**Background**
Histology and geology laboratories keep their large glass microscope slides (3 x 2 in) for years and carry them between bench, microscope and archive. They need a storage box for 100 such slides that protects the glass and lets any one slide be found and taken out. We would sell it as a middle-priced laboratory supply. Cost matters, but the box must last for years of daily opening.

**Goals**
- Hold 100 slides singly, each 75 to 76.2 mm long, 50 to 51 mm high and 1.0 to 1.2 mm thick.
- Let a slide be pinched and lifted without moving its neighbours, and set down without chipping.
- Uncover all the slides at once. The cover must stay with the box and rest open unheld.
- Open and shut with one thumb, at under 20 N. The closure must stay out of the way while the box is open.
- Give room for an index of 100 entries inside and a label outside.
- Stack five high, full, without sliding.

**Constraints**
- Shut size at most 230 x 200 x 70 mm, everything included.
- Empty mass at most 350 g.
- A full box must stay shut upside down, and when snatched up by its top at three times its weight.
- Keeps out dust and light; it need not hold out liquid.
- Used and stored at -20 to 60 °C. Wiped with mild detergent or 70% ethanol; never sterilised.
- 20,000 boxes a year.

**Maker**
We are a laboratory-ware firm with our own assembly benches and toolroom. Our regular suppliers cover moulding, sheet metal, wire, turned parts, rubber, foam, board, printing, plating and standard fasteners.

# The design

**What the glass asks for**

1. **Loads.** A thick slide weighs 76 x 51 x 1.2 mm x 2.5 g/cm³ = 11.6 g, so 100 weigh 1.16 kg. With a box of about 300 g, that makes 1.46 kg.
   - Upside down, the cover carries 11.4 N of glass.
   - Snatched up at three times its weight, the box pulls 1.46 x 9.81 x 3 = 43 N. I take 45 N and put all of it on the closure, though the hinges share it.
   - The bottom box of five carries 4 x 14.3 = 57 N.

2. **Two rows of 50, each slide on its long edge.** At a 4 mm pitch, one row of 100 is 400 mm long, against a limit of 230. Slides on their short edges need over 76 mm of height, against 70. Three rows need 3 x 77 = 231 mm of depth, against 200. Two rows take 200 mm of grooves in a body of 208 x 162 mm.

3. **Height.** Foot 1, floor 2, cork 1, clear space 52.2, card 0.3, lid 2 and stacking rib 1.5 add up to 60 mm. A 51 mm slide has 1.2 mm above it. The ribs stand 12 mm above the cork, so no slide can leave its groove in a shut box.

**Keeping one slide off the next**

4. **Narrow grooves, low ribs.** The grooves are 1.5 mm wide at the floor and the ribs 13 mm high. A 1 mm slide then leans about 3.1 degrees and its top moves 2.5 mm, inside the 3 mm gap to the next slide. A 1.8 mm groove would let it move 3.7 mm, and 8 mm ribs over 4 mm. Full-height ribs would add some 50 g and use up all the slack in the mass limit.

5. **Groove span.** It is 77.4 mm between bottoms. A 76.2 mm slide has 1.2 mm of play, and a 75 mm one pushed to one end still has 3 mm in the far groove.

6. **Where to split the box.** The base's rim is at 47 mm and a slide's top at 55 mm, so 8 mm of glass stands free to pinch. A deeper base would bury it.

7. **Cork under the glass.** Two 1 mm liners lie between the combs, so the edges land on something soft.

**Shell and hinges**

8. **ABS, 2 mm walls, injection moulded.** At 20,000 a year, moulding makes the 196 ribs at no extra work. Each further millimetre of wall adds about 105 cm³ x 1.04 = 109 g, so 3 mm walls would pass 350 g.
   - The ribs are 1.4 mm thick at the wall, against sink, and widen to 2.5 mm at the nose that guides the slide.
   - Draft is 0.5 degree in the base and 1 degree in the lid.

9. **Pinned hinges.** A loose lid gets mislaid. A moulded-in strap hinge wants polypropylene, which shrinks about 1.5% against about 0.6% for ABS, so the long base would vary and warp more. Two 2 mm stainless pins sit tight in the base's knuckles and free in the lid's. The lid goes back to about 195 degrees and rests on the bench.

10. **Bevelled skirt.** The hinge axis is 5.4 mm behind the rearmost a slide can stand. A square inner edge on the lid's rear skirt would swing at 5.8 mm and strike the glass. The bevel leaves a 1 mm land that swings at 5.0 mm.
   - The skirt runs uncut past the hinges. Notched for the base's knuckles, it would leave 0.35 mm gaps straight through the rear wall, and light would get in. So these knuckles stand behind it, on brackets that slope up from the wall. They reach 2.65 mm from the axis, and the skirt's outer face passes at 3 mm.
   - A bracket is 12.5 mm wide and 2.4 mm thick. Even with the whole 45 N on one of them, it bends at 45 N x 1.8 mm / (12.5 x 2.4² / 6 mm³) = 7 MPa, which is little for ABS.

**A closure that snaps and stays out of the way**

11. **Sprung steel loop over a moulded keeper.** An ABS snap tongue that pulls the rims together stays bent whenever the box is shut, and would creep at 60 °C. A toggle latch needs another lever and pivot. Here a loop hinged on the base snaps over a nose on the lid, and its own legs are the spring.

12. **The snap.** From pivot to curl is 17.56 mm. Over the crest the distance is 14.20 + 2.50 + 1.25 = 17.95 mm, so the loop must give 0.39 mm, less about 0.06 mm of play at the pivot. Shut, the curl bears 22 degrees behind the crest, so a pull on the lid draws it further in. I estimate 10.5 N at the lip to shut and 6 N to open, to be tested.

13. **Leg strength.** The legs are 2.4 x 0.5 mm and bow 3.2 mm off the line of pull: 22.5 N x 3.2 mm / 0.1 mm³ = 720 MPa. That needs C45 steel hardened to about 38 HRC, which is still soft enough to plate safely.

14. **Housing and ledge.** A folded steel housing carries the loop. Its wings push up against a ledge on the base: 45 N / (18.2 x 0.6 mm) = 4 MPa on the ABS. The rivets hold it to the wall, and their holes have 0.1 mm of play above and below, so the ledge takes the pull first.

15. **Hairpin spring.** A free loop can flop up in front of the rim when the box is tipped. Once the thumb has swung the loop past about 60 degrees, a leaf spring on the cross bar's edge throws it out to 133 degrees and holds it there.

**Stacking and labelling**

16. Four L-shaped ribs on the lid take the feet of the box above, with about 0.5 mm of play a side, draft included, and 1 mm of overlap. The lid has a 98.5 x 29 mm label frame outside and a 202.5 x 156.5 mm card inside.

**Making**

| Piece | Process | What it asks |
|---|---|---|
| Base | Injection mould | Side cores for pin bores and clasp seat; sprue under the centre wall, drilled to a dimple |
| Lid | Injection mould | Side cores for pin bores; keeper cored from below and gated there, out of sight |
| Housing, loop | Progressive die, nickel | Lower flap of the housing left straight; loop hardened before plating |
| Spring | Multi-slide, hard 301 strip | Wide fold, left open for preload |
| Pins | Sheared, pointed and knurled wire | Either way round |
| Cork, card | Steel-rule die | Rounded corners |

Bought: two semi-tubular rivets, 2.5 x 4 mm, nickel-plated. Their tails lie in flutes, 0.7 mm behind the wall's inner face and clear of the glass.

**Assembly**

1. Glue in both corks, and the card into the lid.
2. Set the lid straight down in front of the base's knuckles, and press in each pin from its outer end.
3. Pass the loop's bar up the housing's slits, turn it, put in the spring and fold the lower flap.
4. Open the lid, set this clasp against the ledge and rivet it, with the wall supported inside.
5. Check swing and snap.

**Check against the brief**

| Target | Verdict |
|---|---|
| 100 slides of the given sizes | Met |
| Lifted without moving neighbours | Missed in a full row: the 3 mm gaps are narrower than a fingertip, so the neighbours get tilted, though they stay in their grooves. Two leaning towards each other can touch at the top. Even a box of the full 230 mm leaves only (230 - 8) / 50 - 1 = 3.4 mm, and gaps for a fingertip of some 10 mm would take 50 x 11 + 8 = 558 mm, or leave 2 x 20 places in 230 mm. So I ask the buyer: may neighbours tilt, or may the box grow that long or hold that few? |
| Set down without chipping | To be tested on the cork |
| Cover attached, rests open | Met, about 195 degrees |
| Under 20 N, one thumb | To be tested; I expect up to 19 N at the worst tolerances |
| Closure out of the way | Met at 133 degrees; pushed in by hand with the lid open, it must be flipped out again |
| Index and label | Met: two columns of 50 lines at 4 mm take 200 mm of the card's 202.5 mm, and the label has its frame |
| Five high | Sliding stopped; long load at 60 °C to be tested. Nothing locks the boxes against lifting |
| 230 x 200 x 70 mm | Met: 208 x 175 x 60 mm |
| 350 g | Met: about 300 g |
| Shut upside down | Met: the closure's half of glass and lid is about 6 N, against 45 N allowed for |
| Snatched up | Loop and ledge hold by the sums above; keeper, rivets and hinge knuckles to be pull-tested |
| Dust and light | To be tested: the skirt runs uncut past the hinges, but the rims butt without a seal |
| -20 to 60 °C, wiping | To be tested; acetone and xylene attack ABS, and the cork must stay dry |
| Years of daily opening | Not shown: fatigue of the loop's legs and of the hairpin spring is to be worked out, and wear of keeper and hinges tested, for a number of openings to be agreed with the buyer |
| Cost | Not costed |

One hazard stays open: off the bench, the lid stops at 224 degrees against the base, and forcing it further can crack the hinge brackets before the pins bend. The stop bears 8.3 mm from the axis, so 10 N at the lid's front edge pulls the brackets outward with 10 N x 165 / 8.3 = 200 N. Each then bends at 100 N x 3.85 mm / 12 mm³ = 32 MPa, and ABS yields at some 40 MPa, but at less when it is 60 °C warm. The direct pull adds some 2 MPa, and the sharp corner at the bracket's neck raises the peak further. So the brackets must be made thicker or wider, then tested, also with the lid let fall against its stop.

The model below still has the 4 mm pitch and the weak brackets. It can't be released for tooling until the brackets are mended and the buyer has answered on the tilting neighbours.

design.py (build123d, millimetres) builds the pieces and their assembly, and ends with product, the parts list, where each made piece names the folder of its shop programs. Its other words: bodies: what moves as one, the first standing still; joins: how the copies of a body hold; joints: a tree, each at 0 in the pose drawn; after: joints that move first; holds_by: the pair that keeps a setting, or hand, or load; lifted: off the floor for this move; flexible: thin and springy; stops: copies that meet at the end of a range; order: each copy with the way it comes from, and how far; show: about six seconds of the product at work; set: formed after fitting; comes_out: pulls right out; prop: only held or worked on; bends: pressed aside as the other moves; carries: the load of its use; yearly: how many are made in a year; spec: the ratings, loads, sizes and flows of such a product; turn: leaves its place by turning.

FILE: design.py
from math import cos, radians, sin, tan

from build123d import *


# Shell
LENGTH, WIDTH, CORNER = 208, 162, 3  # at the rim
RIM, LID_H = 47, 11.5  # height of the rim over the bench, and of the lid over the rim
WALL, EDGE_R, INNER_R = 2, 1.5, 0.5
BASE_DRAFT, DRAFT = 0.5, 1
FOOT_H, FOOT_W, FOOT_PLAY = 1, 2, 0.4  # feet nest inside the stacking ribs
SPOT_D, SPOT_POINT = 6, 118  # a dimple under the centre wall, where the sprue is drilled off
SPOT_H = SPOT_D / 2 / tan(radians(SPOT_POINT / 2))
FLOOR = FOOT_H + WALL
CEILING = LID_H - WALL
LID_RIM_W, LID_BEVEL = 1, 18  # the skirt is bevelled inside, to swing clear of the slides' corners

# Standard slide slots: 1.5 to 2.2 wide, 76.7 to 78 between bottoms
PLACES, PITCH, SLOT_W = 50, 4, 1.5  # narrow, so that a leaning slide leaves the next slot free
RIB_DEPTH, RIB_H, LEAD_IN = 5.5, 13, 0.5
RIB_ROOT = 1.4  # ribs are thin at the wall, against sink, and guide the slide with their noses
DIVIDER_T = 1.6  # at its top
LEAN = (RIM - FLOOR) * tan(radians(BASE_DRAFT))
BAY_IN, BAY_OUT = DIVIDER_T / 2 + LEAN, WIDTH / 2 - WALL - LEAN  # a bay's sides at the floor
BAY_Y = (BAY_IN + BAY_OUT) / 2
CORK_L, CORK_W, CARD_L, CARD_W = 202, 65.5, 202.5, 156.5
CORK_T, CARD_T = 1, 0.3
SHEET_CORNER = 1
SLIDE_L, SLIDE_H, SLIDE_T = 76, 51, 1
SLIDE_X = PITCH / 2

# Top of the lid
STACK_X, STACK_Y, STACK_R = 94.3, 71.3, 7  # outside of the stacking ribs
STACK_LEG, STACK_W, STACK_H = 20.3, 3.8, 1.5
LABEL_L, LABEL_W, LABEL_R = 98.5, 29, 6.5
BEAD_W, BEAD_H = 2.2, 0.8
LINE_X, LINE_W, LINE_H = -24.5, 0.6, 0.3

# Hinges
HINGE_X, HINGE_Y, KNUCKLE_R = 84.5, 84, 3
HINGE_Z = RIM + KNUCKLE_R
KNUCKLE_L, HINGE_L, HINGE_PLAY = 12.5, 26.5, 0.35
BARREL_R = KNUCKLE_R - HINGE_PLAY  # of the base's knuckles, which stand clear behind the lid's skirt
LUG_L = (HINGE_L - KNUCKLE_L) / 2 - HINGE_PLAY  # the lid's knuckles, one on each side of the base's
LUG_X = (HINGE_L - LUG_L) / 2
PIN_D, PIN_L, PIN_CHAMFER, KNURL_L = 2, 24, 0.3, 10  # knurled in the middle, where the base grips it
PIN_TIGHT, PIN_FREE = 1.98, 2.3  # bores in base and lid, right through so that a pin can be drifted out
PIN_X = HINGE_X - PIN_L / 2  # inner end
LID_OPEN, LID_END = 194, 224  # its front edge lies on the bench; off the bench, its rear skirt meets the base

# Clasp pads: the base's has a ledge that returns down both ends, sets the housing's height and takes its pull
PAD_W, PAD_H, PAD_R = 36, 8.3, 0.8
PAD_Y = -WIDTH / 2 - 2
SEAT_W, SEAT_H, SEAT_Y = 36.6, 14.7, -WIDTH / 2 - 1
LEDGE_H, LEDGE_R, RETURN_W, RETURN_H = 2, 0.3, 1, 5.5

# Clasp housing: a hat section with two wings and two flaps, which shut in the spring and the loop's cross bar
HOUSING_T, HOUSING_L, HOUSING_H, WING_CORNER = 0.6, 34, 12.2, 1.2
HOUSING_Z = RIM - LEDGE_H - HOUSING_H
HAT_W, HAT_DEPTH = 12.2, 6
HAT_BEND, WING_BEND = 0.4, 0.6  # inside radii
FLAP_W, FLAP_L = 10, 4.7  # the lower flap is folded after fitting
HAT_CORNER = HAT_BEND + HOUSING_T
PIVOT_OUT, PIVOT_UP = 2.8, 2.2  # from the seat and from the housing's lower edge
PIVOT_Y, PIVOT_Z = SEAT_Y - PIVOT_OUT, HOUSING_Z + PIVOT_UP
KEYHOLE_D, KEYHOLE_W = 1.8, 0.7  # the bar goes up the slit edgewise and turns in the eye
KEYHOLE_DROP = 0.25  # the eye is long downward, so that the lower flap carries the open bar clear of the slit
RIVET_X, RIVET_Z = 13.4, HOUSING_Z + HOUSING_H / 2
RIVET_D, RIVET_HOLE, RIVET_HEAD, RIVET_DOME = 2.5, 2.6, 5, 1.5
RIVET_SLOT_L, RIVET_SLOT_W = 3.3, 2.7  # in the wings, for the scatter of four bends
RIVET_GRIP, RIVET_BORE, RIVET_ROLL, RIVET_ROLL_H = 2.5, 1.75, 3.8, 0.5  # rolled tail
FLUTE_W, FLUTE_L = 5.5, 12  # the tails lie sunk, clear of the glass, in flutes that run out at the rim
FLUTE_Y = SEAT_Y - HOUSING_T + RIVET_GRIP - (RIM - RIVET_Z) * tan(radians(BASE_DRAFT))  # their floor, at the rim

# Clasp loop: cross bar, two bowed legs that stretch as it snaps over the keeper, and an arched thumb lip
LOOP_T, LOOP_W, LEG_W, LOOP_CORNER = 0.5, 18.6, 2.4, 0.3
WINDOW_W = LOOP_W - 2 * LEG_W
TRUNNION_H, CAM_W, CAM_H = 0.8, 10.4, 1.4  # from the pivot; the bar's upper edge is the spring's cam
BAR_L, BAR_LEAN = 1.5, 33
BOW_R, BOW_TURN, SHIN_L = 13, 56, 4.9
KNEE_UP, KNEE_R, KNEE_TURN = 0.6, 1.5, 27
LIP_L, LIP_RISE = 4.6, 2.7
CURL_W, CURL_R, CURL_TURN = 12, 1, 150  # the lip's lower edge is curled back, and rides on the keeper with its round
CURL_OUTER = CURL_R + LOOP_T / 2
PIVOT, BAR = Pos(0, PIVOT_Y, PIVOT_Z), Rot(BAR_LEAN, 0, 0)
SILL = BAR * Pos(0, BOW_R, BAR_L) * Rot(-BOW_TURN, 0, 0) * Pos(0, -BOW_R, SHIN_L)  # the window's upper edge
LIP = SILL * Pos(0, -KNEE_R, KNEE_UP) * Rot(KNEE_TURN, 0, 0) * Pos(0, KNEE_R, 0)
CURL = PIVOT * SILL * Pos(0, CURL_R, 0) * Rot(CURL_TURN, 0, 0)  # at its centre
CURL_END = (CURL * Pos(0, -CURL_OUTER, 0)).position
CURL_TAIL = (PAD_Y + (CURL_END.Z - RIM) * tan(radians(DRAFT)) - CURL_END.Y) / -CURL.z_axis.direction.Y  # stops on the lid's pad
LOOP_OPEN = 133  # the bar lies flat on the spring
LOOP_END = 186  # the bowed legs meet the front wall

# Keeper: a round crest between two ramps; the shut loop lies behind it and pulls the lid down
KEEPER_W, KEEPER_OUT, KEEPER_R, KEEPER_EDGE = 13, 4.2, 2.2, 1
KEEPER_WALL = 2  # cored from below
CREST_R, RAMP = 2.5, 24
BITE_ANGLE, BITE_GRIP = 22, 0.15  # where the curl bears behind the crest, and how far the shut loop is stretched
BITE = CURL.position - Vector(0, sin(radians(BITE_ANGLE)), cos(radians(BITE_ANGLE))) * (CURL_OUTER - BITE_GRIP)
CREST = BITE - Vector(0, sin(radians(BITE_ANGLE)), cos(radians(BITE_ANGLE))) * CREST_R  # its centre

# Hairpin spring between the housing's front and the cam
SPRING_T, SPRING_W, SPRING_R, SPRING_LEG, SPRING_CORNER = 0.3, 10, 1.8, 9.2, 0.5
SPRING_PINCH, SPRING_FREE = 20.5, 12  # degrees between its legs as it sits, and of preload (11 N on the cam)
SPRING_OUTER = SPRING_R + SPRING_T
SPRING_Y = SEAT_Y - HAT_DEPTH + HOUSING_T + SPRING_OUTER
SPRING_Z = HOUSING_Z + HOUSING_H + HAT_BEND - SPRING_OUTER

BELOW = (Align.CENTER, Align.MAX)
ABOVE = (Align.CENTER, Align.MIN)


def corner_ribs(inset, width):
    """Four L-shaped ribs in plan, their outside set in from that of the stacking ribs."""
    x, y = STACK_X - inset, STACK_Y - inset
    with BuildSketch() as ribs:
        RectangleRounded(2 * x, 2 * y, STACK_R - inset)
        offset(amount=-width, mode=Mode.SUBTRACT)
        Rectangle(2 * (STACK_X - STACK_LEG), WIDTH, mode=Mode.SUBTRACT)
        Rectangle(LENGTH, 2 * (STACK_Y - STACK_LEG), mode=Mode.SUBTRACT)
    return ribs.sketch


def bay():
    """The room of one row of slides, with a comb of ribs along each side."""
    span, nose = BAY_OUT - BAY_IN, (PITCH - SLOT_W) / 2
    with BuildPart() as rib:
        with BuildSketch():
            flank = [(nose, -RIB_DEPTH), (RIB_ROOT / 2, 0), (nose, RIB_DEPTH)]
            Polygon(*flank, *[(-x, -y) for x, y in flank], align=None)
        extrude(amount=RIB_H, taper=BASE_DRAFT)
        chamfer(rib.edges().group_by(Axis.Z)[-1], LEAD_IN)
    with BuildPart() as stub:
        with BuildSketch():
            Rectangle(LENGTH - PLACES * PITCH + 2 * nose, RIB_ROOT)
        extrude(amount=RIB_H, taper=BASE_DRAFT)
        chamfer(stub.edges().group_by(Axis.Z)[-1], LEAD_IN)
    with BuildPart() as room:
        with BuildSketch():
            RectangleRounded(LENGTH - 2 * (WALL + LEAN), span, INNER_R + 0.1)
        extrude(amount=RIM - FLOOR, taper=-BASE_DRAFT)
        fillet(room.edges().group_by(Axis.Z)[0], INNER_R)
        with GridLocations(PITCH, span, PLACES - 1, 2):
            add(rib.part, mode=Mode.SUBTRACT)
        # stubs on the end walls are the outer flanks of the first and last slots
        with GridLocations(LENGTH, span - 2 * RIB_DEPTH + RIB_ROOT, 2, 2):
            add(stub.part, mode=Mode.SUBTRACT)
    return room.part


def knuckle(length):
    """A hinge block of the lid, on the rim plane, from the rear wall's inside to behind the pin."""
    inside = WIDTH / 2 - WALL
    with BuildPart() as block:
        with BuildSketch(), Locations((0, inside)):
            Rectangle(length, HINGE_Y + KNUCKLE_R - inside, align=ABOVE)
        extrude(amount=2 * KNUCKLE_R, taper=DRAFT)
        fillet(block.edges().filter_by(Axis.X).sort_by(Axis.Y)[-2:], KNUCKLE_R - 0.1)
    return block.part


def clasp_seat():
    """The pad on the base's front wall, with its ledge."""
    wall = Plane.XZ.offset((WIDTH - WALL) / 2)
    with BuildPart() as seat:
        with BuildSketch(wall), Locations((0, RIM)):
            Rectangle(SEAT_W, SEAT_H, align=BELOW)
        extrude(amount=wall.origin.Y - SEAT_Y)
        fillet(seat.edges().filter_by(Axis.Y).group_by(Axis.Z)[0], WING_CORNER)
        with BuildSketch(Plane.XZ.offset(-SEAT_Y)), Locations((0, RIM)):
            Rectangle(SEAT_W, RETURN_H, align=BELOW)
            with Locations((0, -LEDGE_H)):
                Rectangle(SEAT_W - 2 * RETURN_W, RETURN_H, align=BELOW, mode=Mode.SUBTRACT)
        extrude(amount=SEAT_Y - PAD_Y)
        sides = seat.faces().sort_by(Axis.Y)[0].edges().group_by(Axis.X)
        fillet(sides[0] + sides[-1], LEDGE_R)
    return seat.part


def flutes():
    """The room for the rivets' rolled tails, inside the front wall; a ramp ends it below."""
    with BuildPart() as room:
        with BuildSketch(Plane.XY.offset(RIM)), Locations((-RIVET_X, FLUTE_Y), (RIVET_X, FLUTE_Y)):
            Rectangle(FLUTE_W, WALL, align=ABOVE)
        extrude(amount=-FLUTE_L, taper=BASE_DRAFT)
        chamfer(room.edges().group_by(Axis.Z)[0].group_by(Axis.Y)[0], 0.75 * WALL)
    return room.part


def keeper():
    """The pad on the lid's front, with the nose that the loop snaps over."""
    with BuildPart() as nose:
        with BuildSketch() as plan, Locations((0, PAD_Y - KEEPER_OUT)):
            Rectangle(KEEPER_W, KEEPER_OUT + WALL, align=ABOVE)
            fillet(plan.vertices().group_by(Axis.Y)[0], KEEPER_R)
        extrude(amount=PAD_H, taper=DRAFT)
        for slope in (-RAMP, RAMP):
            split(bisect_by=Plane(Pos(0, CREST.Y, CREST.Z - RIM) * Rot(slope, 0, 0)).offset(CREST_R), keep=Keep.BOTTOM)
        fillet(nose.edges().sort_by(Axis.Z)[-1], CREST_R)
        fillet(nose.edges().sort_by(Axis.X).filter_by_position(Axis.Z, BITE.Z - RIM, PAD_H)[0], KEEPER_EDGE)
    with BuildPart() as pad:
        with BuildSketch(), Locations((0, PAD_Y)):
            Rectangle(PAD_W, -PAD_Y - WIDTH / 2 + WALL / 2, align=ABOVE)
        extrude(amount=PAD_H, taper=DRAFT)
        fillet(pad.edges() - pad.faces().sort_by(Axis.Z)[0].edges() - pad.faces().sort_by(Axis.Y)[-1].edges(), PAD_R)
        add(nose.part)
    return pad.part


def make_base():
    with BuildPart() as base:
        with BuildSketch(Plane.XY.offset(RIM)):
            RectangleRounded(LENGTH, WIDTH, CORNER)
        extrude(amount=FOOT_H - RIM, taper=BASE_DRAFT)
        fillet(base.edges().group_by(Axis.Z)[0], EDGE_R)
        with BuildSketch(Plane.XY.offset(FOOT_H)):
            add(corner_ribs(STACK_W + FOOT_PLAY, FOOT_W))
        extrude(amount=-FOOT_H, taper=5 * DRAFT)
        with Locations((0, 0, FOOT_H + SPOT_H / 2)):
            Cone(SPOT_D / 2, 0, SPOT_H, mode=Mode.SUBTRACT)
        # hinge knuckles behind the lid's skirt, each on a bracket that slopes up at 45 degrees from the rear wall
        root, front, slant = (WIDTH - WALL) / 2, HINGE_Y - BARREL_R, BARREL_R * sin(radians(45))
        under_y, under_z = HINGE_Y + slant, HINGE_Z - slant  # where the slope runs into the round
        with BuildSketch(*[Plane.YZ.offset(x - KNUCKLE_L / 2) for x in (-HINGE_X, HINGE_X)]):
            with BuildLine():
                Polyline((under_y, under_z), (root, under_z - under_y + root), (root, RIM), (front, RIM), (front, HINGE_Z))
                ThreePointArc((front, HINGE_Z), (HINGE_Y, HINGE_Z + BARREL_R), (under_y, under_z))
            make_face()
        extrude(amount=KNUCKLE_L)
        with BuildSketch(Plane.YZ), Locations((HINGE_Y, HINGE_Z)):
            Circle(PIN_TIGHT / 2)
        extrude(amount=LENGTH / 2, both=True, mode=Mode.SUBTRACT)
        add(clasp_seat())
        with BuildSketch(Plane.XZ.offset(-SEAT_Y)), Locations((-RIVET_X, RIVET_Z), (RIVET_X, RIVET_Z)):
            Circle(RIVET_HOLE / 2)
        extrude(amount=-RIVET_GRIP, mode=Mode.SUBTRACT)
        add(flutes(), mode=Mode.SUBTRACT)
        with Locations((0, -BAY_Y, FLOOR), (0, BAY_Y, FLOOR)):
            add(bay(), mode=Mode.SUBTRACT)
    return base.part


def make_lid():
    with BuildPart() as lid:
        with BuildSketch():
            RectangleRounded(LENGTH, WIDTH, CORNER)
        extrude(amount=LID_H, taper=DRAFT)
        fillet(lid.edges().group_by(Axis.Z)[-1], EDGE_R)
        with Locations(*[(x + dx, 0) for x in (-HINGE_X, HINGE_X) for dx in (-LUG_X, LUG_X)]):
            add(knuckle(LUG_L))
        add(keeper())
        with BuildSketch():
            RectangleRounded(LENGTH - 2 * WALL, WIDTH - 2 * WALL, CORNER - WALL)
        extrude(amount=CEILING, taper=DRAFT, mode=Mode.SUBTRACT)
        fillet(lid.edges().filter_by_position(Axis.Z, CEILING - 0.01, CEILING + 0.01), INNER_R)
        with BuildSketch():
            RectangleRounded(LENGTH - 2 * LID_RIM_W, WIDTH - 2 * LID_RIM_W, CORNER - LID_RIM_W)
        extrude(amount=CEILING / 2, taper=LID_BEVEL, mode=Mode.SUBTRACT)
        with BuildSketch(), Locations((0, PAD_Y - KEEPER_OUT + KEEPER_WALL)):
            RectangleRounded(KEEPER_W - 2 * KEEPER_WALL, KEEPER_OUT + WALL - KEEPER_WALL, INNER_R, align=ABOVE)
        extrude(amount=BITE.Z - RIM - WALL, taper=DRAFT, mode=Mode.SUBTRACT)
        # pin bores
        with BuildSketch(Plane.YZ), Locations((HINGE_Y, KNUCKLE_R)):
            Circle(PIN_FREE / 2)
        extrude(amount=LENGTH / 2, both=True, mode=Mode.SUBTRACT)
        # stacking ribs, label frame and its dividing line
        top = Plane.XY.offset(LID_H)
        with BuildSketch(top):
            add(corner_ribs(0, STACK_W))
        extrude(amount=STACK_H, taper=5 * DRAFT)
        fillet(lid.edges().group_by(Axis.Z)[-1], STACK_H / 3)
        with BuildSketch(top):
            RectangleRounded(LABEL_L, LABEL_W, LABEL_R)
            offset(amount=-BEAD_W, mode=Mode.SUBTRACT)
        extrude(amount=BEAD_H)
        fillet(lid.edges(Select.LAST).group_by(Axis.Z)[-1], 0.75 * BEAD_H)
        with BuildSketch(top), Locations((LINE_X, 0)):
            Rectangle(LINE_W, LABEL_W - BEAD_W)
        extrude(amount=LINE_H)
    return lid.part


def make_clasp_housing(shut=True):
    """As set, or with the lower flap still straight."""
    t, side = HOUSING_T, (HAT_W - HOUSING_T) / 2
    wing, front, r = -t / 2, t / 2 - HAT_DEPTH, HAT_BEND + t / 2
    with BuildPart() as housing:
        with BuildSketch():
            with BuildLine() as hat:
                Polyline((-HOUSING_L / 2, wing), (-side, wing), (-side, front), (side, front), (side, wing), (HOUSING_L / 2, wing))
                fillet(hat.vertices().group_by(Axis.Y)[0], r)
                fillet(hat.vertices().group_by(Axis.Y)[-1].sort_by(Axis.X)[1:-1], WING_BEND + t / 2)
            trace(line_width=t)
        extrude(amount=HOUSING_H)
        ends = housing.edges().filter_by(Axis.Y).group_by(Axis.X)
        fillet(ends[0] + ends[-1], WING_CORNER)
        # the keyholes, and a relief that lets the lower flap lie flush
        with BuildSketch(Plane.YZ):
            with Locations((-PIVOT_OUT, PIVOT_UP)):
                Rectangle(KEYHOLE_W, PIVOT_UP, align=BELOW)
            with Locations((-PIVOT_OUT, PIVOT_UP - KEYHOLE_DROP / 2)):
                SlotCenterToCenter(KEYHOLE_DROP, KEYHOLE_D, rotation=90)
            with Locations((-HAT_DEPTH, 0)):
                Rectangle(2 * HAT_CORNER, 2 * HAT_CORNER)
        extrude(amount=HAT_W, both=True, mode=Mode.SUBTRACT)
        for z, way, folded in ((HOUSING_H, 1, True), (HAT_CORNER, -1, shut)):
            with BuildSketch(Plane.YZ):
                with BuildLine():
                    if folded:
                        bend = JernArc((front, z), (0, way), r, -90 * way)
                        Line(bend @ 1, (FLAP_L - HAT_DEPTH, (bend @ 1).Y))
                    else:
                        Line((front, z), (front, z - radians(90) * r - FLAP_L + HAT_CORNER))
                trace(line_width=t)
            extrude(amount=FLAP_W / 2, both=True)
        with BuildSketch(Plane.XZ), Locations((-RIVET_X, HOUSING_H / 2), (RIVET_X, HOUSING_H / 2)):
            SlotOverall(RIVET_SLOT_L, RIVET_SLOT_W)
        extrude(amount=t, mode=Mode.SUBTRACT)
    return housing.part


def make_clasp_loop():
    with BuildPart() as loop:
        with BuildSketch(Plane.YZ.offset(-LOOP_W / 2), Plane.YZ.offset(WINDOW_W / 2)):
            with BuildLine():
                foot = PolarLine((0, 0), BAR_L, 90 + BAR_LEAN)
                bow = JernArc(foot @ 1, foot % 1, BOW_R, -BOW_TURN)
                PolarLine(bow @ 1, SHIN_L, direction=bow % 1)
            trace(line_width=LOOP_T)
        extrude(amount=LEG_W)
        with BuildSketch(Plane(BAR * Plane.XZ.location)):
            Rectangle(LOOP_W, 2 * TRUNNION_H)
            Rectangle(CAM_W, CAM_H, align=ABOVE)
        extrude(amount=LOOP_T / 2, both=True)
        with BuildSketch(Plane(SILL * Plane.YZ.location)):
            with BuildLine():
                Line((0, 0), (0, KNEE_UP))
                JernArc((0, KNEE_UP), (0, 1), KNEE_R, KNEE_TURN)
            trace(line_width=LOOP_T)
        extrude(amount=LOOP_W / 2, both=True)
        fillet([loop.edges().sort_by_distance((SILL * Pos(x, 0, 0)).position)[0] for x in (-WINDOW_W / 2, WINDOW_W / 2)], LOOP_CORNER)
        with BuildSketch(Plane(LIP * Plane.XZ.location)):
            with BuildLine():
                arch = ThreePointArc((-LOOP_W / 2, LIP_L - LIP_RISE), (0, LIP_L), (LOOP_W / 2, LIP_L - LIP_RISE))
                Polyline(arch @ 1, (LOOP_W / 2, 0), (-LOOP_W / 2, 0), arch @ 0)
            make_face()
        extrude(amount=LOOP_T / 2, both=True)
        with BuildSketch(Plane(SILL * Plane.YZ.location)):
            with BuildLine():
                curl = JernArc((0, 0), (0, -1), CURL_R, CURL_TURN)
                PolarLine(curl @ 1, CURL_TAIL, direction=curl % 1)
            trace(line_width=LOOP_T)
        extrude(amount=CURL_W / 2, both=True)
    return loop.part


def make_clasp_spring():
    r = SPRING_R + SPRING_T / 2
    with BuildPart() as spring:
        with BuildSketch(Plane.YZ):
            with BuildLine():
                Line((-r, -SPRING_LEG), (-r, 0))
                fold = JernArc((-r, 0), (0, 1), r, -180 - SPRING_PINCH)
                PolarLine(fold @ 1, SPRING_LEG, -90 - SPRING_PINCH)
            trace(line_width=SPRING_T)
        extrude(amount=SPRING_W / 2, both=True)
        fillet(spring.edges().filter_by(lambda edge: edge.length < 2 * SPRING_T and edge.center().Z < -SPRING_R), SPRING_CORNER)
    return spring.part


def flat_sheet(length, width, thickness):
    with BuildPart() as sheet:
        with BuildSketch():
            RectangleRounded(length, width, SHEET_CORNER)
        extrude(amount=thickness)
    return sheet.part


def make_cork_liner():
    return flat_sheet(CORK_L, CORK_W, CORK_T)


def make_index_card():
    return flat_sheet(CARD_L, CARD_W, CARD_T)


def make_rivet():
    """Semi-tubular rivet, as set."""
    # the bore in its tail is drawn as a shallow cone
    end = -RIVET_GRIP - RIVET_ROLL_H
    with BuildPart() as rivet:
        with BuildSketch(Plane.XZ):
            with BuildLine():
                TangentArc((0, RIVET_DOME), (RIVET_HEAD / 2, 0), tangent=(1, 0))
                Polyline((RIVET_HEAD / 2, 0), (RIVET_D / 2, 0), (RIVET_D / 2, -RIVET_GRIP), (RIVET_ROLL / 2, -RIVET_GRIP))
                ThreePointArc((RIVET_ROLL / 2, -RIVET_GRIP), ((RIVET_ROLL + RIVET_BORE) / 4, end), (RIVET_BORE / 2, -RIVET_GRIP))
                Polyline((RIVET_BORE / 2, -RIVET_GRIP), (0, RIVET_ROLL_H - RIVET_GRIP), (0, RIVET_DOME))
            make_face()
        revolve(axis=Axis.Z)
    return rivet.part


def make_hinge_pin():
    # the knurl, whose crests stand about 0.1 proud and bite the base's bore, is drawn plain
    with BuildPart() as pin:
        Cylinder(PIN_D / 2, PIN_L, align=(Align.CENTER, Align.CENTER, Align.MIN))
        chamfer(pin.edges().filter_by(GeomType.CIRCLE), PIN_CHAMFER)
    return pin.part


def make_slide():
    """Large microscope slide, 3 x 2 in."""
    with BuildPart() as slide:
        Box(SLIDE_T, SLIDE_L, SLIDE_H, align=(Align.CENTER, Align.CENTER, Align.MIN))
    return slide.part


if __name__ == "__main__":
    liner, pin, rivet = make_cork_liner(), make_hinge_pin(), make_rivet()
    assembly = Compound(children=[
        Location() * make_base(),  # Base-1
        Pos(0, 0, RIM) * make_lid(),  # Lid-1
        *[Pos(0, y, FLOOR) * liner for y in (-BAY_Y, BAY_Y)],  # Cork liner
        Pos(0, 0, RIM + CEILING - CARD_T) * make_index_card(),  # Index card-1
        *[Pos(side * PIN_X, HINGE_Y, HINGE_Z) * Rot(0, side * 90, 0) * pin for side in (-1, 1)],  # Hinge pin
        Pos(0, SEAT_Y, HOUSING_Z) * make_clasp_housing(),  # Clasp housing-1
        PIVOT * make_clasp_loop(),  # Clasp loop-1
        Pos(0, SPRING_Y, SPRING_Z) * make_clasp_spring(),  # Clasp spring-1
        *[Pos(x, SEAT_Y - HOUSING_T, RIVET_Z) * Rot(90, 0, 0) * rivet for x in (-RIVET_X, RIVET_X)],  # Rivet
        Pos(SLIDE_X, BAY_Y, FLOOR + CORK_T) * make_slide(),  # Slide-1
    ])

BLUE = "#1747f0 plastic"
CLASP_GRIP = {"grip": "Clasp loop-1", "at": list((PIVOT * LIP * Pos(0, 0, LIP_L - 1)).position),
              "hold": "Base-1", "by": [["Clasp spring-1", "Clasp loop-1"], ["Clasp loop-1", "Lid-1"]], "source": "worked"}
LID_GRIP = {"grip": "Lid-1", "at": [0, PAD_Y - KEEPER_OUT, (RIM + BITE.Z) / 2], "hold": "Base-1", "by": [], "source": "worked"}
SLIDE_GRIP = {"grip": "Slide-1", "at": [SLIDE_X, BAY_Y, FLOOR + SLIDE_H - 3], "hold": "Base-1", "by": [], "source": "worked"}
product = {
    "name": "Tall 100-place microscope slide box",
    "yearly": 20000,
    "pieces": {
        "Base": {"folder": "base", "material": "ABS", "finish": BLUE},
        "Lid": {"folder": "lid", "material": "ABS", "finish": BLUE},
        "Cork liner": {"folder": "cork_liner", "material": "cork", "finish": "cork"},
        "Index card": {"folder": "index_card", "material": "card", "finish": "white paper"},
        "Clasp housing": {"folder": "clasp_housing", "material": "steel DC01", "finish": "nickel", "set": True},
        "Clasp loop": {"folder": "clasp_loop", "material": "steel C45", "finish": "nickel", "flexible": True},
        "Clasp spring": {"folder": "clasp_spring", "material": "stainless spring steel 301", "finish": "stainless steel", "flexible": True},
        "Hinge pin": {"folder": "hinge_pin", "material": "stainless steel 304", "finish": "stainless steel"},
        "Rivet": {"bought": "semi-tubular rivet 2.5 x 4, round head, nickel-plated steel", "material": "steel", "finish": "nickel", "grams": 0.3, "set": True},
        "Slide": {"bought": "microscope slide 76 x 51 x 1", "material": "soda-lime glass", "finish": "clear", "grams": 9.7, "prop": True},
    },
    "bodies": {"box": ["Base-1"], "lid": ["Lid-1", "Index card-1"], "loop": ["Clasp loop-1"], "slide": ["Slide-1"]},
    "joins": [
        ["Cork liner-1", "Base-1", "glue"], ["Cork liner-2", "Base-1", "glue"], ["Index card-1", "Lid-1", "glue"],
        ["Hinge pin-1", "Base-1", "press"], ["Hinge pin-2", "Base-1", "press"],
        ["Rivet-1", "Base-1", "stake"], ["Rivet-2", "Base-1", "stake"],  # tails rolled over inside; the heads clamp the wings
    ],
    "joints": [
        {"name": "clasp", "type": "hinge", "on": "box", "moves": "loop", "at": [0, PIVOT_Y, PIVOT_Z], "axis": [1, 0, 0],
         "range": [0, LOOP_END], "holds_by": ["Clasp spring-1", "Clasp loop-1"]},
        {"name": "lid", "type": "hinge", "on": "box", "moves": "lid", "at": [0, HINGE_Y, HINGE_Z], "axis": [-1, 0, 0],
         "range": [0, LID_END], "after": {"clasp": LOOP_OPEN}, "holds_by": "hand", "lifted": True},
        # a slide can be lifted out as soon as the lid is past upright
        {"name": "slide", "type": "slide", "on": "box", "moves": "slide", "at": [SLIDE_X, BAY_Y, FLOOR + CORK_T], "axis": [0, 0, 1],
         "range": [0, RIM], "after": {"clasp": LOOP_OPEN, "lid": LID_OPEN}, "comes_out": True, "holds_by": "hand"},
    ],
    "stops": [
        {"joint": "clasp", "at": 0, "between": ["Clasp loop-1", "Lid-1"]},
        {"joint": "clasp", "at": LOOP_END, "between": ["Clasp loop-1", "Base-1"]},
        {"joint": "lid", "at": 0, "between": ["Lid-1", "Base-1"]},
        {"joint": "lid", "at": LID_END, "between": ["Lid-1", "Base-1"]},
    ],
    "bends": [["Clasp spring-1", "Clasp loop-1"], ["Clasp loop-1", "Lid-1"]],
    "order": [
        {"put": ["Base-1"]},
        {"put": ["Cork liner-1", "Cork liner-2"], "from": [0, 0, 1], "travel": 60},
        {"put": ["Slide-1"], "from": [0, 0, 1], "travel": 60},  # the box is sold empty; the user loads it through the open lid
        {"group": "cover", "steps": [{"put": ["Lid-1"]}, {"put": ["Index card-1"], "from": [0, 0, -1], "travel": 15}]},
        {"put": ["@cover"], "from": [0, 0, 1], "travel": 60},  # straight down, in front of the base's knuckles
        {"put": ["Hinge pin-1"], "from": [-1, 0, 0], "travel": 35},
        {"put": ["Hinge pin-2"], "from": [1, 0, 0], "travel": 35},
        {"group": "clasp", "steps": [
            {"put": ["Clasp loop-1"]},
            {"put": ["Clasp housing-1"], "turn": {"at": [0, PIVOT_Y, PIVOT_Z], "axis": [-1, 0, 0], "angle": 180 - BAR_LEAN},
             "from": list(-BAR.z_axis.direction), "travel": 15},
            # tips first, between the bar and the housing's front; then its fold is swung in under the upper flap
            {"put": ["Clasp spring-1"], "turn": {"at": [0, SPRING_Y - SPRING_OUTER, SPRING_Z - SPRING_LEG], "axis": [-1, 0, 0], "angle": 25},
             "from": [0, 1, 1], "travel": 15},
        ]},
        {"put": ["@clasp"], "from": [0, -1, 0], "travel": 15},  # set and riveted with the lid swung open
        {"put": ["Rivet-1", "Rivet-2"], "from": [0, -1, 0], "travel": 15},
    ],
    "show": [
        {"move": {"clasp": LOOP_OPEN}, "seconds": 0.6},
        {"move": {"lid": LID_OPEN}, "seconds": 1.5},
        {"move": {"slide": RIM}, "seconds": 0.9},
        {"move": {"slide": 0}, "seconds": 0.9},
        {"move": {"lid": 0}, "seconds": 1.5},
        {"move": {"clasp": 0}, "seconds": 0.6},
    ],
    "carries": [{"on": ["Cork liner-1", "Cork liner-2"], "newtons": 12}],  # 100 slides
    "spec": {
        "size": [208, 175, 60], "grams": 300,
        "mates": [["Base-1", "slide slot"]], "wetted": [], "meets": ["water", "ethanol"], "range_c": [-20, 60],  # wiped only
        "celsius": [-20, 60],
        "loads": [
            {"on": "Lid-1", "newtons": 12, "way": [0, 0, 1], "at": [0, 0, RIM + CEILING]},  # upside down, full
            # one stacking rib's share of four full boxes
            {"on": "Lid-1", "newtons": 15, "way": [0, 0, -1], "at": [STACK_X - STACK_LEG / 2, STACK_Y - STACK_W / 2, RIM + LID_H + STACK_H]},
            {"on": "Clasp loop-1", "newtons": 45, "way": [0, 0, 1], "at": list(BITE)},  # a full box snatched up by its lid
            {"joint": "clasp", "newtons": 20},
        ],
        "acts": [
            {"act": "lid latch open", "joint": "clasp", "from": 0, "to": LOOP_OPEN, **CLASP_GRIP,
             "curve": [[0, 3], [2, 5], [5, 6], [8, 4], [10, 0.4], [25, 0.2], [60, 0], [90, -0.2], [LOOP_OPEN, 0]]},
            {"act": "raise the lid", "joint": "lid", "from": 0, "to": LID_OPEN, **LID_GRIP,
             "curve": [[0, 0.5], [45, 0.35], [90, 0], [135, -0.35], [180, -0.5], [LID_OPEN, -0.45]]},
            {"act": "thin pick", "joint": "slide", "from": 0, "to": RIM, **SLIDE_GRIP, "curve": [[0, 0.1], [RIM, 0.1]]},
            {"act": "put a slide in", "joint": "slide", "from": RIM, "to": 0, **SLIDE_GRIP, "curve": [[RIM, -0.1], [0.5, -0.1], [0, 0.3]]},
            {"act": "lower the lid", "joint": "lid", "from": LID_OPEN, "to": 0, **LID_GRIP,
             "curve": [[LID_OPEN, 0.45], [180, 0.5], [135, 0.35], [90, 0], [45, -0.35], [0, -0.5]]},
            {"act": "lid latch shut", "joint": "clasp", "from": LOOP_OPEN, "to": 0, **CLASP_GRIP,
             "curve": [[LOOP_OPEN, 0.2], [97, 1.4], [90, 0.5], [25, 0.2], [13, 0], [12, 3], [9, 10.5], [6, 3.5], [2, -0.2], [0, 1]]},
        ],
    },
}
